**Kick-off: heavy-lift drone motor**

Small builders of cargo and survey multirotors keep asking us for a large, slow brushless motor that they can order from a catalogue, a few at a time. We expect to make 1,200 a year.

**Performance**
- 90 rpm/V at the propeller, from a 48 V, 12-cell battery through the customer's sensorless controller.
- 4.2 N m continuously at 40 A (1,920 W), and 14.9 N m at 150 A for a few seconds.
- Propellers of 28 to 40 inches. Rated thrust is 9.5 kgf; peak thrust is 298 N.

**Limits**
- At most 120 mm across, 55 mm high overall and 900 g.
- Outdoor use in rain and dust, from -20 to +40 °C, to IP35.

**What it must fit**
- Arm: four M4 screws on a 50 mm circle. The arm's plate has a 34 mm centre hole, free for our use.
- Propeller: four M3 on a 20 mm circle and four M4 on a 24 mm circle, turned 45° from each other. The propeller's locating pin needs an 11.6 mm bore, 4.5 mm deep.
- Controller: 4 mm bullet plugs on at least 120 mm of free lead.

**Service**
Customers clean these motors after dusty work. They must be able to take the turning part off with hand tools.

**Money and means**
The catalogue price is about €320, so the motor may cost us €150 to make. We are a small machine shop with a winding bench. This year's budget covers one expensive production tool, plus minor ones. Two people do all assembly, so avoid fitting by trial and shims.

The designer's answer:

**1. What the brief asks of the structure**

- No-load speed is 90 × 48 = 4,320 rpm.
- The torque constant is 60 / (2π × 90) = 0.106 N m/A, so 40 A gives 4.2 N m. At 150 A it would give 15.9 N m; the brief's 14.9 leaves a little for saturation.
- Peak thrust pulls the rotor off the arm with 298 N. That direction decides the bearing layout.

**2. Torque from diameter, without gears**

A geared motor could be smaller, but it adds lubricated teeth that must survive rain and 14.9 N m peaks. I drive the propeller directly.

An inrunner filling the permitted 120 mm loses about 13 mm a side to stator and housing, so its air gap is 94 mm across. With the magnets outside, a 108.6 mm motor has a 100 mm stator. For equal length and magnetic shear, torque follows diameter squared, so the larger inrunner gives only (94/100)² = 88%. The outrunner wins.

Continuous torque needs 4.2 / 0.05 = 84 N at the gap. Over π × 100 × 18 mm that is 15 kPa.

**3. Many poles, to keep the steel thin**

I use 36 teeth and 42 poles. With 24 and 28, each pole carries half as much flux again, so the 1.7 mm flux ring and 1.9 mm stator yoke must thicken by half. That adds about 58 + 33 = 91 g and takes 816 g past the 900 g limit.

The price is frequency: 4,320 / 60 × 21 = 1,512 Hz. The core is therefore 90 sheets of NO20, a 0.2 mm grade. Eddy loss falls to (0.2/0.35)² = one third of that in 0.35 mm sheet, such as M270-35A.

The magnets are N45UH arcs, 6 mm wide, 2 mm thick and 18 mm long, rated at 180 °C. The air gap is 0.5 mm.

**4. A winding with one joint**

Each of 18 wires is wound in one run on two neighbouring teeth, 19 turns on each. Six pairs in parallel make a phase, and the phases meet in a star.

- Wire of 0.7 mm lies in two layers. A third full layer would need 4.5 mm of a slot that is 3.9 mm wide at its root.
- Six wires give 6 × 0.385 = 2.31 mm². At 40 A that is 17 A/mm², which needs forced air.
- At 150 A, 65 A/mm² heats copper by about 20 K/s, so peaks really are seconds long.
- The wires run on unbroken to form the 150 mm leads. The crimped star splice is the only joint inside, which saves labour.

I estimate 32 mΩ between plugs. Copper loss at 40 A is then 40² × 0.032 = 51 W cold.

**5. Air through the middle**

A sealed base of 120 mm has only 0.011 m² of outer face to shed this heat, and the rest would have to cross the air gap. I open the motor instead, so that air reaches the copper itself. Air enters between the base's four spokes, twelve vanes under the rotor top throw it outward, and it passes down between the coils. It leaves through 1 mm shield slots and vents in the rim.

The 2.5 mm probe of IP35 would pass between the spokes, so a guard with 2 mm slots lies on them. It leaves about 1,500 of the inlets' 2,700 mm² open. For the same reason the lead grommet is closed round its three eyes.

The vanes clear the end turns by 1 mm. Enamel is rated at 220 °C, and I set 130 °C as the working limit.

**6. Thrust pushes a bearing into a shoulder**

Two 6902ZZ bearings stand 23 mm apart in one column. Thrust passes from the rotor hub to the shaft's head, down the shaft, through three M3 screws to the end cap, and up into the lower inner ring. The outer ring bears on a shoulder above it. No adhesive carries thrust.

The upper bearing floats on a wave spring: pressed 1.2 mm, it gives about 57 N of preload, without shims. At peak thrust the lower bearing sees 298 + 57 = 355 N along its axis. Such a light ball bearing takes about a quarter of its static rating that way, here more than 500 N.

At 0.7 N m the screws give about 0.7 / (0.2 × 0.003) = 1.17 kN each, or 3.5 kN together. That clamps cap, inner rings, spacer and hub, so 298 N cannot open the joint. The shaft's head bears on 17 mm² of hub, about 200 MPa as assembled, against the 276 MPa yield of 6061-T6. But if the friction factor is 0.15 instead of 0.2, the screws give 4.67 kN, and peak thrust can bring the seat to (4,670 + 298) / 17 = 292 MPa. The torque must therefore come down. When hot, the hub, cap and spacer grow more than the shaft and add to this, so I must work out the hot load before setting the new torque. A spacer of the shaft's 420 steel would reduce it. Then the seat needs a hot test.

The cap uses the arm's hole: it stands 3 mm proud, and at 31 mm it clears the hole by 1.5 mm all round.

**7. Aluminium and steel that grow apart**

- **Flux ring:** shrunk on the rotor top 0.08 mm tight. Cooling by 40 K takes 0.05, leaving 0.03 mm at -20 °C. At 130 °C the fit tightens, and I estimate 320 MPa in the ring. That is too near the 355 MPa yield of S355: a ring that yields can slacken in the cold and come loose at speed. It is therefore quenched and tempered 42CrMo4, ordered to at least 600 MPa yield: 600 / 320 = 1.9. The magnets also sit between lips on the rotor top, so torque does not rely on friction.
- **Lower bearing:** 0.02 mm tight when cold. The aluminium lets go near 80 °C, so retaining compound holds the ring.
- **Rotor top:** 6061-T6, because 7075-T6 can stress-crack round a press fit in rain. The base's press fit is milder, 0.02 mm on 28 against 0.03 on 15, and the cap has none, so both use stronger 7075-T6.

**8. Spend the tooling money on the laminations**

We need 90 × 1,200 = 108,000 laminations a year, so they get the progressive die. A casting die for 1,200 housings would compete for the same money and still leave the seats to machine.

**Making**

- Base, rotor top, end cap: turned from bar, milled or drilled, anodised. Seats that must share an axis are cut in one chucking.
- Shaft: stainless 420, turned, hardened, ground.
- Spacer: stainless 303, turned.
- Flux ring: quenched and tempered 42CrMo4 tube, turned, coated except at its grip.
- Shield and inlet guard: 0.76 mm 5052-H32, laser-cut. The 74.7 mm guard comes out of the shield's 80.3 mm middle.
- Lead grommet: silicone, from a small two-plate mould.
- Jack for each box: steel flat bar, drilled and tapped, with bought screws.
- Bought: bearings, spring, magnets, epoxy powder, splice, lacing tape, screws, plugs and sleeves.

**Assembly**

1. Bond the stack and coat it with 0.2 mm of epoxy. Wind the 18 pairs, crimp the star, lace, test and varnish.
2. Press in the lower bearing by its outer ring. From above, add spacer, spring and upper bearing.
3. Bond the shield on the ribs and the inlet guard on the spokes, then the stator on its keyed seat, leads through their window. Slide the grommet up the leads and bond it.
4. Press the shaft into the rotor top, shrink on the flux ring at 130 °C, bond the magnets and balance the bell.
5. Lower the bell on the jack described below, because the magnets pull hard. Take the jack off, then fit cap and screws, with threadlocker.
6. Solder and sleeve the plugs.

For cleaning, three screws free the cap, and the 14.99 mm journal slides out of the bearings. The magnets can snap the bell back down on fingers, so a jack is to come in each box. It isn't in the model yet: a steel bar, 62 × 16 × 10 mm, that two M4 × 16 screws hold to the arm's threads once the motor is off the arm. An M8 × 35 screw through its middle, threaded up to its head, pushes up the shaft's end, which lies 3 mm inside the mounting face.

- The screw's head meets the bar after a lift of 35 - 10 - 3 = 22 mm, so the 18 mm magnets clear the stack by 4 mm. A longer screw could push the journal out of its guide. The journal leaves the upper bearing only at 29.5 mm, so it guides the bell all the way.
- For refitting, the bell is set on the raised screw and let down by turning the screw back.
- The press fit holds the hub to the shaft meanwhile: about 40 MPa × 346 mm² × 0.1 = 1.4 kN, against a pull that I put below 0.3 kN.

**Check against the brief**

| Target | Verdict |
|---|---|
| 90 rpm/V; 4.2 and 14.9 N m | To be tested; estimates agree |
| 40 A continuous, 150 A for seconds | To be tested for temperature; 17 A/mm² depends on the fan |
| 9.5 kgf rated thrust, 28 to 40 inch propellers | To be tested on a thrust stand |
| 298 N peak thrust | Bearing and clamped joint hold by calculation; the head's seat may yield, so the screws' torque must come down and the hot load be worked out, then tested |
| 120 mm across, 55 mm high | Met: 108.6 and 45.9 mm without the leads, whose bends hang about 8 mm below the mounting face and make it 42.9 + 8 = 50.9 mm high |
| 900 g | Met: 816 g; leads and wire ends may bring it to about 845 g |
| -20 to +40 °C | Not yet shown for the fits at -20 °C. The flux ring keeps 0.03 mm at nominal size, so its tolerances must be set within that. The upper bearing's seat loses 0.013 mm of play, but G6 allows as little as 0.007, so it needs a looser tolerance. Hot running to be tested |
| IP35 | First digit met: a 2.5 mm probe cannot pass the inlet guard's 2 mm slots, and the grommet is moulded shut. Both cost air, so the 40 A temperature test must include them. Water jets to be tested, and running in dust, which the open motor lets in; the bearings have shields, not contact seals, and must get seals if either reaches the balls |
| Arm, propeller, pin, plugs | Met; the arm's screws may enter 9 mm at most, or they lift the inlet guard |
| 120 mm of free lead | Met: about 140 mm |
| Bell off with hand tools | Works by calculation with the jack, which holds the bell on the way off and back but must still be drawn. A bare-handed pull also takes it off, but the bell can snap down on fingers, so the instructions must forbid it. To be tried: that the upper bearing stays in its seat as the journal rises. The jack's cost is to be worked out |
| €150 | Not costed, and the jack adds to it; parts, labour and the die's share must be added up before release; served by bar-cut housings, one major die and leads made of winding wire |

The flux ring's 42CrMo4 keeps it light but costs more than S355. I will test the ring hot and measure rpm/V and torque with it in place, because this steel may carry less flux.

design.py (build123d, millimetres) builds the pieces and their assembly, and ends with product, the parts list, where each made piece names the folder of its shop programs. Its other words: bodies: what moves as one, the first standing still; joins: how the copies of a body hold; joints: a tree, each at 0 in the pose drawn; flexible: thin and springy; cables: drawn only; order: each copy with the way it comes from, and how far; show: about six seconds of the product at work; stands: false if it is held, hung or bolted down; mounted: what a wall, door or bench holds; part_of: the larger machine; in_place: wound, tied or threaded where it sits; carries: the load of its use; yearly: how many are made in a year; spec: the ratings, loads, sizes and flows of such a product; drives: what moves each axis; tools: tool points with their payload.

FILE: design.py
"""Heavy-lift drone motor: a 36-tooth, 42-pole brushless outrunner, 90 rpm/V at 48 V.

Every made piece is drawn about the motor's axis Z, with +Z toward the propeller and Z = 0 on the mounting face, or on the underside of the piece or the stack where the assembly lifts it into place.
"""
from math import asin, atan2, ceil, cos, degrees, hypot, radians, sin, sqrt, tan

from build123d import *


# Envelope
MOTOR_D = 108.6
MOTOR_H, CAP_PROUD = 45.9, 3
MOTOR_R, TOP_Z = MOTOR_D / 2, MOTOR_H - CAP_PROUD
EDGE = 0.3  # edge breaks and lead-ins
RAMP_L, RAMP_H = 0.5, 0.1  # the shallow lead-in of a press fit
PITCH, TAP_DRILL, DRILL_POINT = {3: 0.5, 4: 0.7}, {3: 2.5, 4: 3.3}, 118
TAP_RUNOUT = 1.3  # drilled beyond a blind thread

# Bearings: the lower one is fixed and takes the thrust; the upper one floats in its seat, on a wave spring that preloads both
BEARING_BORE, BEARING_D, BEARING_W = 15, 28, 7  # 6902ZZ
INNER_RING_D, OUTER_RING_BORE, BEARING_SHIELD_DEPTH, BEARING_SHIELD_GAP = 19.2, 23.6, 0.3, 0.05
LOWER_BEARING_Z, UPPER_BEARING_Z, BEARING_PRESS, BEARING_FLOAT = 2.5, 25.5, 0.02, 0.02  # seats N7 and G6
LOWER_SEAT_D, UPPER_SEAT_D, COLUMN_TOP = BEARING_D - BEARING_PRESS, BEARING_D + BEARING_FLOAT, UPPER_BEARING_Z + BEARING_W
WAVE_D, WAVE_BORE, WAVE_T, WAVES, WAVE_SPAN = 27.8, 23, 0.4, 3, 355
WAVE_FREE_H, WAVE_H, WAVE_BITE = 3.2, 2, 0.2  # 47 N/mm: 57 N as fitted; its crests are drawn into the outer ring that they press
WAVE_Z = UPPER_BEARING_Z - WAVE_H

# Base
MOUNT_PCD, MOUNT_THREAD = 50, 4  # aircraft arm: 4 x M4 on a 50 mm circle, round a 34 mm hole that clears the turning cap
FLAT_R, RIM_DROP = 41.8, 2  # the face is flat out to a crease across the ribs' roots, then falls to the rim
RECESS_D, RECESS_CHAMFER = 33, 0.6
HUB_D, RING_BORE, RING_D, RIM_BORE = 37, 75, 81, 103.4
SPOKES, SPOKE_W, BOSS_W, BOSS_BLEND, SPOKE_FILLET = 4, 6, 10, 5, 4
RIBS, RIB_W, RIB_FILLET = 12, 2.8, 1.5
LEAD_ANGLE, LEAD_W, LEAD_R, LEAD_FILLET = 45, 18, 50, 2.5
LEAD_CHAMFER_R = 41.6  # the window's chamfer runs out here, short of the pocket's inner wall
LEAD_FLOOR_Z, RIB_TOP, SPOKE_TOP, RIM_TOP = 4, 6.5, 9, 10.5
COLUMN_D, SHOULDER_BORE, NECK_D, SHIELD_ROOM_D = 32, 23.5, 80, 105
SEAT_D, SEAT_TOP, SEAT_PLAY = 78, 29, 0.1  # the stator's seat, with its bond line
KEY_ANGLE, KEY_R, KEY_DEPTH, KEY_PLAY = 180, 3.5, 0.7, 0.1  # one round keyway clocks the core and the shield
VENT_Z, VENT_H, VENT_R, VENT_SPAN, VENT_END_D = 3.7, 5, 51.2, 13, 12  # air outlets in the rim
KEY_AT, RIB_STEP = SEAT_D / 2 - KEY_DEPTH + KEY_R, 360 / RIBS
OPEN_WINDOWS = [LEAD_ANGLE + k * RIB_STEP for k in range(1, RIBS)]

# Winding shield
SLOT_RADII, SLOT_W = (48.3, 50.4), 1
SHIELD_T, SHIELD_PLAY, SHIELD_GAP = 0.76, 0.3, 20
SLOT_BRIDGE = 1.6  # behind each rib

# Inlet guard: lies on the spokes, and is cut from the middle of the winding shield's blank
GUARD_RADII, GUARD_SLOT_W, GUARD_BAR_W = range(20, 36, 3), 2, 1.2  # the slots stop a 2.5 mm probe

# Stator core
TEETH = 36
STATOR_D, YOKE_D, TOOTH_W, SHOE_W, SHOE_T, PUNCH_R = 100, 81.8, 3.2, 6.8, 0.75, 0.2
SHEET_T, SHEETS, STACK_Z = 0.2, 90, 14.5
STACK_H, TOOTH_STEP = SHEETS * SHEET_T, 360 / TEETH
EPOXY, EPOXY_BORE = 0.2, 80.4  # the bonded stack's coat; the bore, the seat's shoulder and the air gap's face are masked

# Winding: enamelled wire, 220 C. Each of 18 wires is wound in one run on two neighbouring teeth, 19 turns on each.
# Six such pairs in parallel make a phase, and the phases are in star: 90 rpm/V, and 32 milliohms between two plugs.
WIRE_D, WIRE_PITCH = 0.7, 0.75
INNER_TURNS, OUTER_TURNS, TAIL = 10, 9, 1.5
TURN_BACK = INNER_TURNS - 0.4  # pitches from the first turn to where the wire climbs into the second layer, against the shoe
END_BEND = 1.1  # the first layer arches over the coated tooth, bent round more than the wire's own diameter
FIRST_TURN_R, INNER_FLANK = YOKE_D / 2 + EPOXY + WIRE_PITCH / 2, TOOTH_W / 2 + EPOXY + WIRE_PITCH / 2
NESTED = WIRE_PITCH * sin(radians(60))  # in the slots, the second layer lies in the grooves of the first
PATTERN = "uUVvwWUuvVWw" * 3  # the wire's end at each tooth runs on into the lead of its phase or, in lower case, to the star point N

# The wire ends run round the stator under the coils, laced and varnished; their only joint is the star point
LANE_R = {"N": 43.1, "U": 45.5, "V": 46.3, "W": 47.1}
LANE_DEPTH, WIRE_BEND, MERGE = 3, 1.4, 5  # wires lie three deep; a star wire eases into its lane over 5 mm, a phase's wire within 10
CROSS_Z = STACK_Z - TAIL - WIRE_BEND  # where a phase's wire crosses over the lanes
LANE_Z = {"N": CROSS_Z - (LANE_DEPTH + 1) * WIRE_PITCH, **dict.fromkeys("UVW", CROSS_Z - LANE_DEPTH * WIRE_PITCH)}  # of the lowest wire
STAR_ANGLE, SPLICE_D, SPLICE_BORE, SPLICE_L, SPLICE_STOP = 176.5, 3.8, 2.8, 12, 1  # opposite the leads, so that the paths are of one length
SPLICE_Z = LANE_Z["N"] + WIRE_PITCH
LACE_W, LACE_T, LACED_TEETH = 2, 0.2, (1, 6, 11, 16, 19, 24, 29, 34)  # first and last flank the lead window and take a pull

# Leads, grommet and plugs
LEAD_D, LEAD_BEND, LEAD_SWEEP = 3, 9.5, 24  # a phase's six winding wires in a bonded sleeve, 150 long
LEAD_SIDE = {"U": -6.8, "V": 0, "W": 6.8}  # each lead's place in the lead window, beside the coils
LEAD_AT = {phase: (sqrt(LANE_R[phase] ** 2 - side ** 2), side) for phase, side in LEAD_SIDE.items()}
LEAD_Z = LANE_Z["U"] - WIRE_BEND  # where the sleeves begin
GROMMET_WALL, GROMMET_LIP, GROMMET_FLANGE = 0.8, 0.7, 1  # lines the lead window
EYE_D, EYE_BORE, BRIDGE_W = 5, 2.7, 2.2  # each eye squeezes its lead by a tenth; the middle one stands on a bridge
GROMMET_Z = LEAD_FLOOR_Z - GROMMET_FLANGE
LEAD_LANE = {"U": 49, "V": 44, "W": 40}
PLUG_AT = {"U": (5, 80), "V": (-7, 73), "W": (-18, 66)}
PLUG_D, PLUG_L, PLUG_NOSE, CUP_D, CUP_L, CUP_DEPTH = 4, 10, 0.8, 5, 7, 5  # 4 mm bullet plug
SLEEVE_D, SLEEVE_L = 5.8, 16

# Magnets and flux ring
POLES, AIR_GAP, MAGNET_W, MAGNET_L, BOND = 42, 0.5, 6, 18, 0.1
FLUX_BORE, FLUX_Z, FLUX_TOP = 105.2, 11.5, 37.5
MAGNET_TOP = STACK_Z + MAGNET_L

# Rotor top
VANES, VANE_W = 12, 2.5
VANE_Z, VANE_ROOT_R, VANE_FILLET = 35.7, 18.5, 2.5
FLOORS = ((50, 39), (41, 39.9))  # outer radius and height of the two floors between the vanes
PROP_HOLES = {3: (20, 0), 4: (24, 45)}  # propeller: 4 x M3 on a 20 mm circle, 4 x M4 on a 24 mm circle
PROP_SCREWS, PROP_THREAD_L = 4, 6
PROP_BOSS_D, PROP_BOSS_H, CROWN_D, CROWN_DROP = 32, 0.5, 54, 2.6  # a closed, shallow cone
SPIGOT_Z, SPIGOT_BORE, LOCATOR_PLAY = 31, 101.4, 0.2  # with bond lines for the magnets
SPIGOT_PRESS = 0.08  # still 0.03 tight at -20 C; at 130 C the ring bears 320 MPa
LIP_D, LIP_BORE, HUB_Z, HUB_NOSE_D = 36, 33.2, 33.5, 19  # a drip lip overlaps the bearing column
HUB_BORE = 15.1  # the shaft's journal passes it freely

# Shaft and spacer
SHAFT_Z = LOWER_BEARING_Z + 0.5  # short of the cap, so that the screws always clamp the inner rings
JOURNAL_PLAY, SHAFT_PRESS, NOSE_CHAMFER = 0.01, 0.03, 0.5  # a g5 journal, so that the bell comes off by hand
JOURNAL_D, HUB_SEAT_D = BEARING_BORE - JOURNAL_PLAY, HUB_BORE + SHAFT_PRESS
HEAD_D, HEAD_H, HEAD_PLAY = 16, 1.2, 0.1
HEAD_SINK = 0.3  # the head lies under the propeller's face, so that the propeller bears on the boss alone
SHAFT_TOP = TOP_Z - HEAD_SINK
LEDGE_Z = SHAFT_TOP - HEAD_H  # the head's seat in the hub; its corner is R0.1 at most
PIN_BORE, PIN_DEPTH = 11.6, 4.5  # takes the propeller's locating pin
HOLLOW_D, HOLLOW_Z, PILOT_D, PILOT_L, PILOT_PLAY = 11, 17, 4, 2.5, 0.05
RELIEF_D, RELIEF_W = 14.7, 1.1  # run-out for the grinding wheel
SPACER_D, SPACER_PLAY = 17.5, 0.1
COLLAR_D, COLLAR_W = 23, 2  # keeps the spacer on the axis while the bell is off
SPACER_Z = LOWER_BEARING_Z + BEARING_W
SPACER_L = UPPER_BEARING_Z - SPACER_Z

# End cap and its screws
CAP_D, CAP_SCREWS, CAP_PCD, CAP_THREAD = 31, 3, 10, 3
CAP_T, CAP_HOLE, CAP_THREAD_L = 4.5, 3.4, 5.5
SCREW_HEAD_D, SCREW_SINK, LOBE_D, LOBE_ROOT_D, LOBE_TIP_R = 6, 0.1, 3.5, 2.2, 0.15
SCREW_L, LOBE_DEPTH, SOCKET_POINT = 10, 1.2, 0.7

UP = (Align.CENTER, Align.CENTER, Align.MIN)
DOWN = (Align.CENTER, Align.CENTER, Align.MAX)
OUTWARD = (Align.MIN, Align.CENTER)


def polar(r, angle):
    return r * cos(radians(angle)), r * sin(radians(angle))


def half_section(corners):
    """The face that a turned piece is revolved from: corners are (radius, z) or (radius, z, chamfer)."""
    with BuildSketch(Plane.XZ) as section:
        with BuildLine():
            Polyline([c[:2] for c in corners], close=True)
        make_face()
        for r, z, size in (c for c in corners if len(c) == 3):
            chamfer(section.vertices().sort_by_distance((r, z))[0], size)
    return section.sketch


def tapped_hole(thread, length):
    """A blind thread from Z = 0 downward, with its drilled run-out."""
    core, drilled = TAP_DRILL[thread] / 2, length + TAP_RUNOUT
    with BuildPart() as hole:
        revolve(half_section([(0, EDGE), (thread / 2, EDGE), (thread / 2, -length), (core, -length), (core, -drilled),
                              (0, -drilled - core / tan(radians(DRILL_POINT / 2)))]), Axis.Z)
    return hole.part


def sector(inner, outer, count, wall):
    """One of count fields between radial walls, centred on +X."""
    with BuildSketch() as field:
        Polygon((0, 0), polar(2 * outer, -180 / count), polar(2 * outer, 180 / count), align=None)
        Circle(outer, mode=Mode.INTERSECT)
        Circle(inner, mode=Mode.SUBTRACT)
        for side in (-1, 1):
            Rectangle(2 * outer, wall, rotation=side * 180 / count, align=OUTWARD, mode=Mode.SUBTRACT)
    return field.sketch


def rim_window():
    with BuildSketch() as window:
        add(sector(RING_D / 2, RIM_BORE / 2, RIBS, RIB_W))
        fillet(window.vertices(), RIB_FILLET)
    return window.sketch


def spoke_window():
    """The opening between two spokes, centred on +X."""
    with BuildSketch() as window:
        add(sector(HUB_D / 2, RING_BORE / 2, SPOKES, SPOKE_W))
        with PolarLocations(MOUNT_PCD / 4, SPOKES, 180 / SPOKES):
            SlotCenterToCenter(MOUNT_PCD / 2, BOSS_W, mode=Mode.SUBTRACT)
        at_hub, _, at_boss, at_ring = window.vertices().group_by(lambda v: round(hypot(v.X, v.Y), 3))
        fillet(at_boss, BOSS_BLEND)
        fillet([window.vertices().sort_by_distance(v)[0] for v in at_hub + at_ring], SPOKE_FILLET)
    return window.sketch


def lead_window(inner=RING_D / 2, inner_fillet=RIB_FILLET):
    with BuildSketch() as window:
        Rectangle(MOTOR_R, LEAD_W, align=OUTWARD)
        Circle(LEAD_R, mode=Mode.INTERSECT)
        Circle(inner, mode=Mode.SUBTRACT)
        fillet(window.vertices().group_by(Axis.X)[-1], LEAD_FILLET)
        fillet(window.vertices().group_by(Axis.X)[0], inner_fillet)
    return window.sketch


def base_section():
    seat, lower, upper = (SEAT_D - SEAT_PLAY) / 2, LOWER_SEAT_D / 2, UPPER_SEAT_D / 2
    return half_section([
        (RECESS_D / 2, 0, RECESS_CHAMFER), (FLAT_R, 0), (MOTOR_R, RIM_DROP, EDGE), (MOTOR_R, RIM_TOP, EDGE),
        (SHIELD_ROOM_D / 2, RIM_TOP), (SHIELD_ROOM_D / 2, RIB_TOP), (NECK_D / 2, RIB_TOP), (NECK_D / 2, STACK_Z),
        (seat, STACK_Z), (seat, SEAT_TOP, EDGE), (RING_BORE / 2, SEAT_TOP), (RING_BORE / 2, SPOKE_TOP),
        (COLUMN_D / 2, SPOKE_TOP), (COLUMN_D / 2, COLUMN_TOP, EDGE), (upper, COLUMN_TOP, EDGE), (upper, WAVE_Z),
        (SHOULDER_BORE / 2, WAVE_Z, EDGE), (SHOULDER_BORE / 2, SPACER_Z), (lower, SPACER_Z),
        (lower, LOWER_BEARING_Z, EDGE), (RECESS_D / 2, LOWER_BEARING_Z)])


def make_base():
    with BuildPart() as base:
        revolve(base_section(), Axis.Z)
        # Windows between the spokes and between the ribs; the lead window keeps a floor
        with BuildSketch():
            with PolarLocations(0, SPOKES, 180 / SPOKES):
                add(spoke_window())
        extrude(amount=SPOKE_TOP, mode=Mode.SUBTRACT)
        with BuildSketch():
            with Locations([Rot(Z=a) for a in OPEN_WINDOWS]):
                add(rim_window())
        extrude(amount=RIB_TOP, mode=Mode.SUBTRACT)
        extrude(Rot(Z=LEAD_ANGLE) * rim_window(), LEAD_FLOOR_Z, dir=(0, 0, 1), mode=Mode.SUBTRACT)
        extrude(Rot(Z=LEAD_ANGLE) * lead_window(), RIB_TOP, dir=(0, 0, 1), mode=Mode.SUBTRACT)
        # A chamfer round every window
        underside = [e for f in base.faces().filter_by_position(Axis.Z, -EDGE, RIM_DROP) if f.normal_at().Z < -0.95 for e in f.edges()]
        rims = Wire.combine([e for e in underside if underside.count(e) == 1])
        chamfer([e for rim in rims if len(rim.edges()) > 4 for e in rim.edges()], EDGE)
        mouth = Location((0, 0, LEAD_FLOOR_Z), (0, 0, LEAD_ANGLE)) * offset(lead_window(LEAD_CHAMFER_R, LEAD_FILLET), EDGE, mode=Mode.PRIVATE)
        extrude(mouth, 2 * EDGE, dir=(0, 0, 1), taper=45, mode=Mode.SUBTRACT)
        # Mounting threads
        with Locations(Rot(X=180)), PolarLocations(MOUNT_PCD / 2, SPOKES):
            CounterSinkHole(MOUNT_THREAD / 2, MOUNT_THREAD / 2 + EDGE, SPOKE_TOP, 90)
        # Keyway down the stator's seat
        with Locations((*polar(KEY_AT, KEY_ANGLE), RIB_TOP)):
            Cylinder(KEY_R, SEAT_TOP, align=UP, mode=Mode.SUBTRACT)
        # Vents in the rim
        with BuildSketch(Plane.XY.offset(VENT_Z)):
            for a in OPEN_WINDOWS:
                with BuildLine(mode=Mode.PRIVATE) as path:
                    CenterArc((0, 0), VENT_R + VENT_END_D / 2, a - VENT_SPAN / 2, VENT_SPAN)
                SlotArc(path.edge(), VENT_END_D)
        extrude(amount=VENT_H, mode=Mode.SUBTRACT)
    return base.part


def shield_outline():
    with BuildSketch() as shield:
        Circle((SHIELD_ROOM_D - SHIELD_PLAY) / 2)
        Circle((NECK_D + SHIELD_PLAY) / 2, mode=Mode.SUBTRACT)
        with Locations(polar(KEY_AT, KEY_ANGLE)):
            Circle(KEY_R - SHIELD_PLAY / 2)
        Rectangle(MOTOR_R, SHIELD_GAP, rotation=LEAD_ANGLE, align=OUTWARD, mode=Mode.SUBTRACT)
        for r in SLOT_RADII:
            span = RIB_STEP - degrees((SLOT_BRIDGE + SLOT_W) / r)
            for a in OPEN_WINDOWS:
                with BuildLine(mode=Mode.PRIVATE) as path:
                    CenterArc((0, 0), r, a - span / 2, span)
                SlotArc(path.edge(), SLOT_W, mode=Mode.SUBTRACT)
    return shield.sketch


def make_shield():
    with BuildPart() as shield:
        extrude(shield_outline(), SHIELD_T, dir=(0, 0, 1))
    return shield.part


def inlet_guard_outline():
    with BuildSketch() as guard:
        Circle((RING_BORE - SHIELD_PLAY) / 2)
        Circle((COLUMN_D + SHIELD_PLAY) / 2, mode=Mode.SUBTRACT)
        for r in GUARD_RADII:
            span = RIB_STEP - degrees((GUARD_BAR_W + GUARD_SLOT_W) / r)
            for k in range(RIBS):
                with BuildLine(mode=Mode.PRIVATE) as path:
                    CenterArc((0, 0), r, (k + 0.5) * RIB_STEP - span / 2, span)
                SlotArc(path.edge(), GUARD_SLOT_W, mode=Mode.SUBTRACT)
    return guard.sketch


def make_inlet_guard():
    with BuildPart() as guard:
        extrude(inlet_guard_outline(), SHIELD_T, dir=(0, 0, 1))
    return guard.part


def stator_slot():
    """The winding slot between two teeth, centred on +X; its mouth runs out past the shoes."""
    with BuildSketch() as slot:
        add(sector(YOKE_D / 2, STATOR_D / 2 + AIR_GAP, TEETH, TOOTH_W))
        with PolarLocations(STATOR_D / 2 - SHOE_T, TEETH, 180 / TEETH):
            Rectangle(3 * SHOE_T, SHOE_W, align=OUTWARD, mode=Mode.SUBTRACT)
        fillet(slot.vertices().filter_by_position(Axis.X, 0, STATOR_D / 2), PUNCH_R)
    return slot.sketch


def stator_bore():
    with BuildSketch() as bore:
        Circle(SEAT_D / 2)
        with Locations(polar(KEY_AT, KEY_ANGLE)):
            Circle(KEY_R - KEY_PLAY, mode=Mode.SUBTRACT)
    return bore.sketch


def core_outline():
    with BuildSketch() as core:
        Circle(STATOR_D / 2)
        add(stator_bore(), mode=Mode.SUBTRACT)
        with PolarLocations(0, TEETH, 180 / TEETH):
            add(stator_slot(), mode=Mode.SUBTRACT)
    return core.sketch


def make_lamination():
    with BuildPart() as lamination:
        extrude(core_outline(), SHEET_T, dir=(0, 0, 1))
    return lamination.part


def make_core_coating():
    """The epoxy skin on the stack's slots and ends; it rounds the teeth's edges."""
    height, shoe = STACK_H + 2 * EPOXY, STATOR_D / 2 - SHOE_T - EPOXY
    with BuildPart() as tooth:
        with BuildSketch(Plane.YZ.offset(EPOXY_BORE / 2)), Locations((0, STACK_H / 2)):
            RectangleRounded(TOOTH_W + 2 * EPOXY, height, EPOXY)
        extrude(amount=shoe - EPOXY_BORE / 2)
        with BuildSketch(Plane.XY.offset(-EPOXY)):
            with Locations((shoe, 0)):
                Rectangle(2 * SHOE_T, SHOE_W + 2 * EPOXY, align=OUTWARD)
            Circle(STATOR_D / 2, mode=Mode.INTERSECT)
        extrude(amount=height)
    with BuildPart() as coating:
        with BuildSketch(Plane.XY.offset(-EPOXY)):
            Circle(YOKE_D / 2 + EPOXY)
            Circle(EPOXY_BORE / 2, mode=Mode.SUBTRACT)
        extrude(amount=height)
        with PolarLocations(0, TEETH):
            add(tooth.part)
        extrude(core_outline(), STACK_H, dir=(0, 0, 1), mode=Mode.SUBTRACT)
    return coating.part


def coil_corners(hand, last):
    """Corners of the wire round the tooth on +X, each with its bend radius: out to the shoe in one layer, and back over it to the place last."""
    outward = [*(k / 2 for k in range(2 * INNER_TURNS - 1)), TURN_BACK]
    inward = [TURN_BACK, *(INNER_TURNS - k / 2 for k in range(2, 2 * OUTER_TURNS)), last]
    corners = []
    for k, turn in enumerate(outward + inward):
        layer, down = k >= len(outward), k % 2
        rise, bend = END_BEND + layer * WIRE_PITCH, END_BEND + layer * NESTED
        x, y = FIRST_TURN_R + turn * WIRE_PITCH, hand * (INNER_FLANK + layer * NESTED) * (1 if down else -1)
        ends = [(Vector(x, y, -rise), bend), (Vector(x, y, STACK_H + rise), bend)]
        corners += ends[::-1] if down else ends
    return corners


def coil_paths():
    """One wire goes round a tooth, across under the slot, and the other way round the next tooth; both its ends point to the base.
    It is drawn as two coils, each about its own tooth, that meet end to end under the second"""
    first, second = coil_corners(1, 0), coil_corners(-1, INNER_TURNS - OUTER_TURNS)
    lowered = lambda corner, z: Vector(corner[0].X, corner[0].Y, z)
    leaves = first[-1][0]
    arrives = lowered(second[0], leaves.Z)
    middle = Vector(arrives.X, 0, leaves.Z)
    return ([(lowered(first[0], -TAIL), 0), *first[1:], (middle.rotate(Axis.Z, TOOTH_STEP), 0)],
            [(middle, 0), (arrives, END_BEND), *second[1:-1], (lowered(second[-1], -TAIL), 0)])


def wound(path):
    corners, radii = zip(*path)
    with BuildPart() as coil:
        with BuildLine() as wire:
            FilletPolyline(*corners, radius=radii[1:-1])
        with BuildSketch(Plane(corners[0], z_dir=corners[1] - corners[0])):
            Circle(WIRE_D / 2)
        sweep(path=wire.wire())
    return coil.part


def make_coil():
    return wound(coil_paths()[0])


def make_reverse_coil():
    return wound(coil_paths()[1])


def make_lacing():
    """One loop of tape: under the arch of the end turns on +X, and round the wires in their lanes."""
    top, outer = STACK_Z - END_BEND, FIRST_TURN_R + TURN_BACK * WIRE_PITCH
    with BuildSketch() as held:
        Polygon((FIRST_TURN_R, top), (FIRST_TURN_R, CROSS_Z - WIRE_PITCH), (LANE_R["N"] - WIRE_PITCH, LANE_Z["N"]), (LANE_R["N"] + WIRE_PITCH, LANE_Z["N"]),
                (LANE_R["W"] + WIRE_PITCH / 2, LANE_Z["W"]), (outer, top - WIRE_PITCH), (outer, top), align=None)
    loop = offset(held.sketch, WIRE_PITCH / 2 + LACE_T) - offset(held.sketch, WIRE_PITCH / 2)
    with BuildPart() as lacing:
        extrude(Plane.XZ * loop, LACE_W / 2, both=True)
    return lacing.part


def make_star_splice():
    """As crimped, with its insulating sleeve; nine wires go into each end."""
    with BuildPart() as splice:
        Cylinder(SPLICE_D / 2, SPLICE_L)
        with Locations(Plane.XY.offset(SPLICE_L / 2), Plane.YX.offset(SPLICE_L / 2)):
            Hole(SPLICE_BORE / 2, (SPLICE_L - SPLICE_STOP) / 2)
    return splice.part


def make_lead_grommet():
    window, top = lead_window(), RIB_TOP + GROMMET_FLANGE
    lip = offset(window, GROMMET_LIP) & rim_window()
    end_lips = lip - Rectangle(MOTOR_R, 2 * LEAD_SIDE["W"], align=OUTWARD)
    with BuildPart() as grommet:
        extrude(Pos(Z=GROMMET_Z) * window, top - GROMMET_Z, dir=(0, 0, 1))
        # The inner flange takes a pull; outside, there is a lip at each end
        extrude(Pos(Z=RIB_TOP) * lip, GROMMET_FLANGE, dir=(0, 0, 1))
        extrude(Pos(Z=GROMMET_Z) * end_lips, GROMMET_FLANGE, dir=(0, 0, 1))
        # Two pockets, closed by the inner flange, leave an eye in each end wall, and one on the bridge between them
        with BuildSketch(Plane.XY.offset(GROMMET_Z)) as openings:
            add(window)
            offset(amount=-GROMMET_WALL)
            Rectangle(MOTOR_R, BRIDGE_W, align=OUTWARD, mode=Mode.SUBTRACT)
            with Locations(*LEAD_AT.values()):
                Circle(EYE_D / 2, mode=Mode.SUBTRACT)
            for rounding in (-GROMMET_WALL / 2, GROMMET_WALL / 2):
                offset(amount=rounding)
        extrude(openings.sketch, RIB_TOP - GROMMET_Z, dir=(0, 0, 1), mode=Mode.SUBTRACT)
        with Locations(*[(x, y, top) for x, y in LEAD_AT.values()]):
            CounterSinkHole(EYE_BORE / 2, LEAD_D / 2 + EDGE, top - GROMMET_Z, 60)
    return grommet.part


def vane_pocket(outer):
    with BuildSketch() as pocket:
        add(sector(VANE_ROOT_R, outer, VANES, VANE_W))
        fillet(pocket.vertices(), VANE_FILLET)
    return pocket.sketch


def make_rotor_top():
    crown_z, spigot_r = TOP_Z - PROP_BOSS_H, (FLUX_BORE + SPIGOT_PRESS) / 2
    bore, head, ledge = HUB_BORE / 2, (HEAD_D + HEAD_PLAY) / 2, LEDGE_Z
    with BuildPart() as top:
        revolve(half_section([
            (head + RAMP_H, TOP_Z), (PROP_BOSS_D / 2, TOP_Z), (PROP_BOSS_D / 2 + PROP_BOSS_H, crown_z),
            (CROWN_D / 2, crown_z), (MOTOR_R, crown_z - CROWN_DROP, 2 * EDGE), (MOTOR_R, FLUX_TOP, EDGE), (spigot_r, FLUX_TOP),
            (spigot_r, SPIGOT_Z, EDGE), (SPIGOT_BORE / 2, SPIGOT_Z), (SPIGOT_BORE / 2, VANE_Z), (LIP_D / 2, VANE_Z),
            (LIP_D / 2, SPIGOT_Z), (LIP_BORE / 2, SPIGOT_Z), (LIP_BORE / 2, HUB_Z), (HUB_NOSE_D / 2, HUB_Z),
            (HUB_NOSE_D / 2, COLUMN_TOP), (bore, COLUMN_TOP, EDGE), (bore, ledge - RAMP_L), (bore + RAMP_H, ledge),
            (head, ledge), (head, TOP_Z - RAMP_L)]), Axis.Z)
        # Pockets that leave the fan's vanes
        for outer, floor in FLOORS:
            with BuildSketch(Plane.XY.offset(VANE_Z)):
                with PolarLocations(0, VANES, 180 / VANES):
                    add(vane_pocket(outer))
            extrude(amount=floor - VANE_Z, mode=Mode.SUBTRACT)
        # Slots in the spigot space the magnets and take their torque
        with BuildSketch(Plane.XY.offset(SPIGOT_Z)):
            with PolarLocations(STATOR_D / 2, POLES):
                Rectangle(MOTOR_R - STATOR_D / 2, MAGNET_W + LOCATOR_PLAY, align=OUTWARD)
        extrude(amount=MAGNET_TOP - SPIGOT_Z, mode=Mode.SUBTRACT)
        # Propeller threads; the M3 holes pass close by the shaft's head, and have 1.5 diameters of thread below it
        for thread, (circle, start) in PROP_HOLES.items():
            with Locations((0, 0, TOP_Z)), PolarLocations(circle / 2, PROP_SCREWS, start):
                add(tapped_hole(thread, PROP_THREAD_L), mode=Mode.SUBTRACT)
    return top.part


def make_flux_ring():
    with BuildPart() as ring:
        revolve(half_section([(FLUX_BORE / 2, FLUX_Z, EDGE), (MOTOR_R, FLUX_Z, EDGE), (MOTOR_R, FLUX_TOP, EDGE),
                              (FLUX_BORE / 2, FLUX_TOP, EDGE)]), Axis.Z)
    return ring.part


def make_magnet():
    with BuildPart() as magnet:
        with BuildSketch():
            Rectangle(MOTOR_R, MAGNET_W, align=OUTWARD)
            Circle(FLUX_BORE / 2 - BOND, mode=Mode.INTERSECT)
            Circle(STATOR_D / 2 + AIR_GAP, mode=Mode.SUBTRACT)
        extrude(amount=MAGNET_L)
    return magnet.part


def make_shaft():
    journal, seat, neck = JOURNAL_D / 2, HUB_SEAT_D / 2, LEDGE_Z
    point = (HOLLOW_D - PILOT_D) / 2 / tan(radians(DRILL_POINT / 2))
    with BuildPart() as shaft:
        revolve(half_section([
            (PILOT_D / 2, SHAFT_Z, EDGE), (journal, SHAFT_Z, NOSE_CHAMFER), (journal, COLUMN_TOP), (seat, COLUMN_TOP + RAMP_L),
            (seat, neck - RELIEF_W), (RELIEF_D / 2, neck - RELIEF_W), (RELIEF_D / 2, neck), (HEAD_D / 2, neck),
            (HEAD_D / 2, SHAFT_TOP, EDGE), (PIN_BORE / 2, SHAFT_TOP, EDGE),
            (PIN_BORE / 2, TOP_Z - PIN_DEPTH), (HOLLOW_D / 2, TOP_Z - PIN_DEPTH), (HOLLOW_D / 2, HOLLOW_Z),
            (PILOT_D / 2, HOLLOW_Z - point)]), Axis.Z)
        with Locations(Location((0, 0, SHAFT_Z), (180, 0, 0))), PolarLocations(CAP_PCD / 2, CAP_SCREWS):
            add(tapped_hole(CAP_THREAD, CAP_THREAD_L), mode=Mode.SUBTRACT)
    return shaft.part


def make_spacer():
    bore, tube, below, above = (BEARING_BORE + SPACER_PLAY) / 2, SPACER_D / 2, (SPACER_L - COLLAR_W) / 2, (SPACER_L + COLLAR_W) / 2
    with BuildPart() as spacer:
        revolve(half_section([(bore, 0, NOSE_CHAMFER), (tube, 0), (tube, below), (COLLAR_D / 2, below, EDGE), (COLLAR_D / 2, above, EDGE),
                              (tube, above), (tube, SPACER_L), (bore, SPACER_L, NOSE_CHAMFER)]), Axis.Z)
    return spacer.part


def make_end_cap():
    back, pilot, tip = CAP_T - CAP_PROUD, (PILOT_D - PILOT_PLAY) / 2, LOWER_BEARING_Z + PILOT_L
    with BuildPart() as cap:
        revolve(half_section([
            (0, -CAP_PROUD), (CAP_D / 2, -CAP_PROUD, EDGE), (CAP_D / 2, back, EDGE), (HUB_NOSE_D / 2, back),
            (HUB_NOSE_D / 2, LOWER_BEARING_Z), (pilot, LOWER_BEARING_Z), (pilot, tip, EDGE), (0, tip)]), Axis.Z)
        with Locations(Location((0, 0, -CAP_PROUD), (180, 0, 0))), PolarLocations(CAP_PCD / 2, CAP_SCREWS):
            CounterSinkHole(CAP_HOLE / 2, SCREW_HEAD_D / 2 + SCREW_SINK, CAP_T + LOWER_BEARING_Z, 90)
    return cap.part


def make_cap_screw():
    r, head = CAP_THREAD / 2, SCREW_HEAD_D / 2
    with BuildPart() as screw:
        revolve(half_section([(0, 0), (head, 0), (r, r - head), (r, -SCREW_L, EDGE), (0, -SCREW_L)]), Axis.Z)
        with BuildSketch() as socket:
            Polygon(*[polar((LOBE_D if k % 2 else LOBE_ROOT_D) / 2, 30 * k) for k in range(12)], align=None)
            fillet(socket.vertices(), LOBE_TIP_R)
        extrude(amount=-LOBE_DEPTH, mode=Mode.SUBTRACT)
        with Locations((0, 0, -LOBE_DEPTH)):
            Cone(0, LOBE_ROOT_D / 2 - LOBE_TIP_R, SOCKET_POINT, align=DOWN, mode=Mode.SUBTRACT)
    return screw.part


def make_bearing_inner():
    with BuildPart() as ring:
        revolve(half_section([(BEARING_BORE / 2, 0, EDGE), (INNER_RING_D / 2, 0), (INNER_RING_D / 2, BEARING_W),
                              (BEARING_BORE / 2, BEARING_W, EDGE)]), Axis.Z)
    return ring.part


def make_bearing_outer():
    """The outer ring, with the balls and both shields as one body."""
    inside, land, sunk = INNER_RING_D / 2 + BEARING_SHIELD_GAP, OUTER_RING_BORE / 2, BEARING_SHIELD_DEPTH
    with BuildPart() as ring:
        revolve(half_section([(inside, sunk), (land, sunk), (land, 0), (BEARING_D / 2, 0, EDGE), (BEARING_D / 2, BEARING_W, EDGE),
                              (land, BEARING_W), (land, BEARING_W - sunk), (inside, BEARING_W - sunk)]), Axis.Z)
    return ring.part


def make_wave_spring():
    swing = (WAVE_H + WAVE_BITE - WAVE_T) / 2
    with BuildPart() as spring:
        for angle in (*range(0, WAVE_SPAN, 10), WAVE_SPAN):
            with BuildSketch(Plane.XZ.rotated((0, 0, angle))):
                with Locations(((WAVE_D + WAVE_BORE) / 4, WAVE_T / 2 + swing * (1 + sin(radians(WAVES * angle))))):
                    Rectangle((WAVE_D - WAVE_BORE) / 2, WAVE_T)
        loft()
    return spring.part


def make_plug():
    """The solder cup opens at Z = 0."""
    with BuildPart() as plug:
        revolve(half_section([(LEAD_D / 2, 0), (CUP_D / 2, 0), (CUP_D / 2, CUP_L), (PLUG_D / 2, CUP_L), (PLUG_D / 2, CUP_L + PLUG_L, PLUG_NOSE),
                              (0, CUP_L + PLUG_L), (0, CUP_DEPTH), (LEAD_D / 2, CUP_DEPTH)]), Axis.Z)
    return plug.part


def make_plug_sleeve():
    start, wall = CUP_L - SLEEVE_L, (SLEEVE_D - CUP_D) / 2
    inside = [(LEAD_D / 2, start), (LEAD_D / 2, start / 2), (CUP_D / 2, 0), (CUP_D / 2, CUP_L)]
    with BuildPart() as sleeve:
        revolve(half_section(inside + [(r + wall, z) for r, z in reversed(inside)]), Axis.Z)
    return sleeve.part


POSE = Location((0, 0, MOTOR_R), (-90, 0, 0))
PLUG_PLACES = {phase: Location((x, y, SLEEVE_D / 2), (0, -90, 0)) for phase, (x, y) in PLUG_AT.items()}


def at(z, angle=0):
    return POSE * Location((0, 0, z), (0, 0, angle))


def tooth_angle(k):
    return LEAD_ANGLE + (k + 0.5) * TOOTH_STEP


if __name__ == "__main__":
    lamination, coil, reverse_coil, lacing = make_lamination(), make_coil(), make_reverse_coil(), make_lacing()
    magnet, screw = make_magnet(), make_cap_screw()
    inner, outer, plug, sleeve = make_bearing_inner(), make_bearing_outer(), make_plug(), make_plug_sleeve()
    assembly = Compound(children=[
        POSE * make_base(),  # Base-1
        at(RIB_TOP) * make_shield(),  # Shield-1
        at(SPOKE_TOP) * make_inlet_guard(),  # Inlet guard-1
        at(0, LEAD_ANGLE) * make_lead_grommet(),  # Lead grommet-1
        *[at(STACK_Z + k * SHEET_T) * lamination for k in range(SHEETS)],  # Lamination
        at(STACK_Z) * make_core_coating(),  # Core coating-1
        *[at(STACK_Z, tooth_angle(k)) * coil for k in range(0, TEETH, 2)],  # Coil
        *[at(STACK_Z, tooth_angle(k)) * reverse_coil for k in range(1, TEETH, 2)],  # Reverse coil
        at(SPLICE_Z, LEAD_ANGLE + STAR_ANGLE) * Location((LANE_R["N"], 0, 0), (90, 0, 0)) * make_star_splice(),  # Star splice-1
        *[at(0, tooth_angle(k)) * lacing for k in LACED_TEETH],  # Lacing
        at(WAVE_Z) * make_wave_spring(),  # Wave spring-1
        *[at(z) * outer for z in (LOWER_BEARING_Z, UPPER_BEARING_Z)],  # Bearing outer ring
        *[at(z) * inner for z in (LOWER_BEARING_Z, UPPER_BEARING_Z)],  # Bearing inner ring
        POSE * make_rotor_top(),  # Rotor top-1
        POSE * make_flux_ring(),  # Flux ring-1
        *[at(STACK_Z, k * 360 / POLES) * magnet for k in range(0, POLES, 2)],  # North magnet
        *[at(STACK_Z, k * 360 / POLES) * magnet for k in range(1, POLES, 2)],  # South magnet
        POSE * make_shaft(),  # Shaft-1
        at(SPACER_Z) * make_spacer(),  # Spacer-1
        POSE * make_end_cap(),  # End cap-1
        *[at(SCREW_SINK - CAP_PROUD, k * 360 / CAP_SCREWS) * Location((CAP_PCD / 2, 0, 0), (180, 0, 0)) * screw for k in range(CAP_SCREWS)],  # Cap screw
        *[place * plug for place in PLUG_PLACES.values()],  # Bullet plug
        *[place * sleeve for place in PLUG_PLACES.values()],  # Plug sleeve
    ])


def place(x, y, z, angle=0):
    """A point of the motor's own frame, turned by angle about its axis, as the product stands."""
    return [round(v, 3) for v in (at(0, angle) * Pos(x, y, z)).position]


def way(x, y, z, angle=0):
    return [round(b - a, 3) for a, b in zip(place(0, 0, 0), place(x, y, z, angle))]


def waypoint(point, heading, angle=LEAD_ANGLE):
    return ["stator", place(*point, angle), way(*heading, angle)]


def lead(phase):
    """From the mouth of its sleeve through the grommet, over the rim, and back along the bench to its plug."""
    (r, side), plug = LEAD_AT[phase], PLUG_PLACES[phase].position
    loop = [waypoint((r + LEAD_BEND * (1 - cos(a)), side, GROMMET_Z - LEAD_BEND * sin(a)), (sin(a), 0, -cos(a)))
            for a in map(radians, range(0, 181, 45))]
    x = LEAD_LANE[phase]
    return {"d": LEAD_D, "finish": "black rubber", "through": [
        waypoint((r, side, LEAD_Z), (0, 0, -1)), *loop, ["stator", [x, plug.Y - LEAD_SWEEP, plug.Z], [0, 1, 0]],
        ["stator", [x - LEAD_SWEEP, plug.Y, plug.Z], [-1, 0, 0]], ["stator", [plug.X - CUP_DEPTH, plug.Y, plug.Z], [-1, 0, 0]]]}


def wire_end(k):
    """The wire's end at tooth k: down from its coil, the short way round in a lane of its own, and into its lead or the star splice."""
    goal_of = lambda j: PATTERN[j] if PATTERN[j].isupper() else "N"
    goal, half = goal_of(k), 1 if k < TEETH // 2 else -1
    sense = half if goal == "N" else -half
    # Wires that have come further lie lower, and further out
    behind = [j for j in range(TEETH) if goal_of(j) == goal and (j < TEETH // 2) == (half > 0) and (k - j) * sense > 0]
    column, level = divmod(len(behind), LANE_DEPTH)
    r, z = LANE_R[goal] + WIRE_PITCH * (1 - column if goal == "N" else sense / 2), LANE_Z[goal] + level * WIRE_PITCH
    tail = COIL_TAILS[k % 2].rotate(Axis.Z, (k + 0.5) * TOOTH_STEP)
    start, along = degrees(atan2(tail.Y, tail.X)) % 360, lambda length: sense * degrees(length / r)
    point = lambda radius, angle, height, heading=(0, sense, 0): waypoint((radius, 0, height), heading, LEAD_ANGLE + angle)
    route = [point(hypot(tail.X, tail.Y), start, STACK_Z - TAIL, (0, 0, -1))]
    if goal == "N":
        first, last = start + along(MERGE), STAR_ANGLE - along(SPLICE_L / 2)
        ending = [waypoint((r, -sense * SPLICE_STOP / 2, z), (0, sense, 0), LEAD_ANGLE + STAR_ANGLE)]
    else:
        level_r = hypot(tail.X, tail.Y) + WIRE_BEND
        route += [point(level_r, start, CROSS_Z, (1, 0, 0)), point(r, start + along(r - level_r), CROSS_Z)]
        mouth = degrees(asin(LEAD_SIDE[goal] / LANE_R[goal])) + (180 - 180 * half)
        first, last = start + along(2 * MERGE), mouth - along(WIRE_BEND + WIRE_PITCH)
        ending = [point(r, mouth + along((level - 1) * WIRE_PITCH), LEAD_Z, (0, 0, -1))]
    steps = ceil(abs(last - first) / RIB_STEP) if (last - first) * sense > 1 else 0
    lane = [point(r, last + (first - last) * n / max(steps, 1), z) for n in range(steps, -1, -1)]
    return {"d": WIRE_D, "finish": "copper", "through": route + lane + ending}


def copies(name, count):
    return [f"{name}-{k + 1}" for k in range(count)]


COIL_TAILS = coil_paths()[0][0][0], coil_paths()[1][-1][0]
COILS = [f"{name}-{k + 1}" for k in range(TEETH // 2) for name in ("Coil", "Reverse coil")]
STACK, LACING = copies("Lamination", SHEETS), copies("Lacing", len(LACED_TEETH))
MAGNETS, SCREWS = copies("North magnet", POLES // 2) + copies("South magnet", POLES // 2), copies("Cap screw", CAP_SCREWS)
PLUGS, SLEEVES = copies("Bullet plug", len(PLUG_AT)), copies("Plug sleeve", len(PLUG_AT))
FROM_TOP, FROM_BELOW = [0, 1, 0], [0, -1, 0]
ANODISED = "black anodised"

product = {
    "name": "Heavy-lift brushless drone motor, 108.6 mm, 90 rpm/V",
    "yearly": 1200,
    "part_of": "multirotor aircraft",
    "stands": False,
    "mounted": ["Base-1"],
    "pieces": {
        "Base": {"folder": "base", "material": "aluminium 7075-T6", "finish": ANODISED},
        "Shield": {"folder": "shield", "material": "aluminium 5052-H32", "finish": ANODISED},
        "Inlet guard": {"folder": "inlet_guard", "material": "aluminium 5052-H32", "finish": ANODISED},
        "Lead grommet": {"folder": "lead_grommet", "material": "silicone", "finish": "black rubber"},
        "Lamination": {"folder": "lamination", "material": "electrical steel NO20", "finish": "steel"},
        # Sold as powder, and fused on to the hot, bonded stack in a fluidised bed
        "Core coating": {"bought": "epoxy resin powder for motor slots, 180 C, 2.5 kV at 0.2 mm", "finish": "#1f2a1c paint", "material": "resin", "grams": 5},
        "Coil": {"folder": "coil", "material": "copper", "finish": "copper", "flexible": True},  # soft wire, wound on its tooth
        "Reverse coil": {"folder": "reverse_coil", "material": "copper", "finish": "copper", "flexible": True},
        "Rotor top": {"folder": "rotor_top", "material": "aluminium 6061-T6", "finish": ANODISED},  # does not stress-crack round a press fit in rain
        "Flux ring": {"folder": "flux_ring", "material": "alloy steel 42CrMo4+QT", "finish": "black paint"},  # ordered to at least 600 MPa yield
        "Shaft": {"folder": "shaft", "material": "stainless steel 420", "finish": "stainless steel"},
        "Spacer": {"folder": "spacer", "material": "stainless steel 303", "finish": "stainless steel"},
        "End cap": {"folder": "end_cap", "material": "aluminium 7075-T6", "finish": ANODISED},
        **{f"{pole} magnet": {"bought": f"NdFeB arc magnet N45UH 18 x 6 x 2, 180 C, epoxy over nickel, {pole.lower()} pole inward",
                              "finish": "black paint", "material": "NdFeB", "grams": 1.6} for pole in ("North", "South")},
        "Lacing": {"bought": "glass-fibre lacing tape 2 x 0.2", "finish": "black fabric", "material": "fabric", "grams": 0.02, "flexible": True},
        "Star splice": {"bought": "copper butt splice 4 mm2, insulation-piercing for enamelled wire, in a 200 C sleeve",
                        "finish": "black rubber", "material": "copper", "grams": 0.5},
        # One shielded bearing, 6902ZZ, is two pieces: its balls and shields go with the outer ring
        "Bearing outer ring": {"bought": "BEARING 6902", "grams": 11},
        "Bearing inner ring": {"bought": "BEARING 6902", "grams": 5},
        "Wave spring": {"bought": f"bearing preload wave spring {WAVE_D} x {WAVE_BORE} x {WAVE_T}, {WAVE_FREE_H} high when free, 57 N at {WAVE_H}",
                        "finish": "stainless steel", "material": "stainless spring steel 301", "grams": 0.6, "flexible": True},
        "Cap screw": {"bought": "countersunk hexalobular screw M3x10, class 10.9, black zinc, with threadlocker",
                      "finish": "black steel", "material": "steel", "grams": 0.6,
                      "threads": [{"male": True, "d": CAP_THREAD, "pitch": PITCH[CAP_THREAD],
                                   "from": [0, 0, (CAP_THREAD - SCREW_HEAD_D) / 2], "to": [0, 0, -SCREW_L]}]},
        "Bullet plug": {"bought": "4 mm gold bullet plug with solder cup, 48 V 80 A, 160 A for seconds", "finish": "gold", "material": "brass", "grams": 1.5},
        "Plug sleeve": {"bought": "heat-shrink sleeve 6 x 16", "finish": "black rubber", "material": "rubber", "grams": 0.1},
    },
    "bodies": {
        "stator": ["Base-1"],
        "rotor": ["Rotor top-1", "Flux ring-1", *MAGNETS, "Shaft-1", *copies("Bearing inner ring", 2), "Spacer-1", "End cap-1", *SCREWS],
    },
    "joins": [
        # Epoxy for 180 C, where no other adhesive is named
        ["Shield-1", "Base-1", "glue"],
        ["Inlet guard-1", "Base-1", "glue"],
        ["Lead grommet-1", "Base-1", "glue"],  # silicone adhesive, in the eyes too
        [STACK[0], "Base-1", "glue"],
        *[[a, b, "glue"] for a, b in zip(STACK[1:], STACK)],  # the strip's bonding varnish
        ["Core coating-1", STACK[0], "glue"],  # fused on
        # The wound stator is dipped in varnish and baked
        *[[coil, "Core coating-1", "glue"] for coil in COILS],
        *[[lace, COILS[k], "glue"] for lace, k in zip(LACING, LACED_TEETH)],
        # Each press fit is made with retaining compound
        ["Bearing outer ring-1", "Base-1", "press"],  # the compound holds it once the warm aluminium has let go
        ["Shaft-1", "Rotor top-1", "press"],  # carries no drive torque; its head takes the thrust
        ["Flux ring-1", "Rotor top-1", "press"],  # shrunk on at 130 C, up to the shoulder; the magnets key it
        *[[magnet, "Flux ring-1", "glue"] for magnet in MAGNETS],
        *[[sleeve, plug, "press"] for sleeve, plug in zip(SLEEVES, PLUGS)],  # shrunk on with hot air
    ],
    "joints": [{"name": "spin", "type": "hinge", "on": "stator", "moves": "rotor", "at": place(0, 0, COLUMN_TOP / 2), "axis": [0, 1, 0]}],
    # Direct drive at 0.106 N m/A: 4.2 N m at 40 A, 14.9 N m at 150 A as the iron saturates, and about 4,320 rpm unloaded
    "drives": [{"joint": "spin", "by": ["Coil-1", "North magnet-1"], "rated": 4.2, "peak": 14.9, "speed": 4320 * 6, "brake": False}],
    "tools": [{"on": "Rotor top-1", "at": place(0, 0, TOP_Z), "payload_kg": 9.5}],
    # Motor: the aircraft's sensorless 200 A controller switches that rail on to plugs U, V and W, and limits the current. Each
    #   plug's lead (2.3 mm2) is the six wires of its phase, unbroken from the plug through a pair of coils to the star splice.
    # There is no brake, encoder, sensor, board or stop button: the controller reads the back-EMF, brakes, and cuts the drive.
    "cables": [*map(lead, LEAD_SIDE), *map(wire_end, range(TEETH))],
    "order": [
        {"put": ["Base-1"]},
        {"put": ["Bearing outer ring-1", "Bearing inner ring-1"], "from": FROM_BELOW, "travel": 15},  # pressed by its outer ring
        {"put": ["Spacer-1"], "from": FROM_TOP, "travel": 30},
        {"put": ["Wave spring-1"], "from": FROM_TOP, "travel": 15},
        {"put": ["Bearing outer ring-2", "Bearing inner ring-2"], "from": FROM_TOP, "travel": 15},  # slid in, greased
        {"put": ["Shield-1"], "from": FROM_TOP, "travel": 35},
        {"put": ["Inlet guard-1"], "from": FROM_TOP, "travel": 35},
        {"group": "wound stator", "steps": [
            {"put": STACK[:1]},
            *[{"put": [sheet], "from": FROM_TOP, "travel": 5} for sheet in STACK[1:]],
            {"put": ["Core coating-1"], "in_place": "poured"},
            *[{"put": [coil], "in_place": "wound"} for coil in COILS],  # by a flyer, through the slots' mouths
            {"put": ["Star splice-1"], "from": FROM_BELOW, "travel": 10},
            {"put": LACING, "in_place": "tied"}]},
        {"put": ["@wound stator"], "from": FROM_TOP, "travel": 35},  # the leads hang through the open lead window
        {"put": ["Lead grommet-1"], "from": FROM_BELOW, "travel": 10},  # slid up the leads from their free ends
        {"group": "bell", "steps": [
            {"put": ["Rotor top-1"]},
            {"put": ["Shaft-1"], "from": FROM_TOP, "travel": 45},
            {"put": ["Flux ring-1"], "from": FROM_BELOW, "travel": 35},
            {"put": MAGNETS, "from": FROM_BELOW, "travel": 35}]},
        {"put": ["@bell"], "from": FROM_TOP, "travel": 40},  # balanced, and lowered on the jack against the magnets' pull
        {"put": ["End cap-1"], "from": FROM_BELOW, "travel": 10},
        {"put": SCREWS, "from": FROM_BELOW, "travel": 15},  # 0.7 N m; they clamp the inner rings and compress the wave spring
        {"put": PLUGS, "from": [-1, 0, 0], "travel": 20},
        {"put": SLEEVES, "from": [1, 0, 0], "travel": 20},  # slid up from the leads once the plugs are soldered on
    ],
    "show": [{"move": {"spin": 120}, "seconds": 1.5, "steady": True}, {"move": {"spin": 1080}, "seconds": 4.5, "steady": True}],
    "carries": [{"on": ["Rotor top-1"], "newtons": 298, "way": [0, 1, 0]}],  # peak thrust, 30.4 kgf
    "spec": {"grams": 816, "volts": 48, "watts": 1920, "ip": 35, "size": [MOTOR_D, None, MOTOR_D],
             # The arm's plate has a centre hole of 34 mm for the end cap
             "mates": [["Base-1", "PCD 50"], ["Rotor top-1", "PCD 20"], ["Rotor top-1", "PCD 24"]],
             "loads": [{"joint": "spin", "newton_metres": 14.9}]},
}
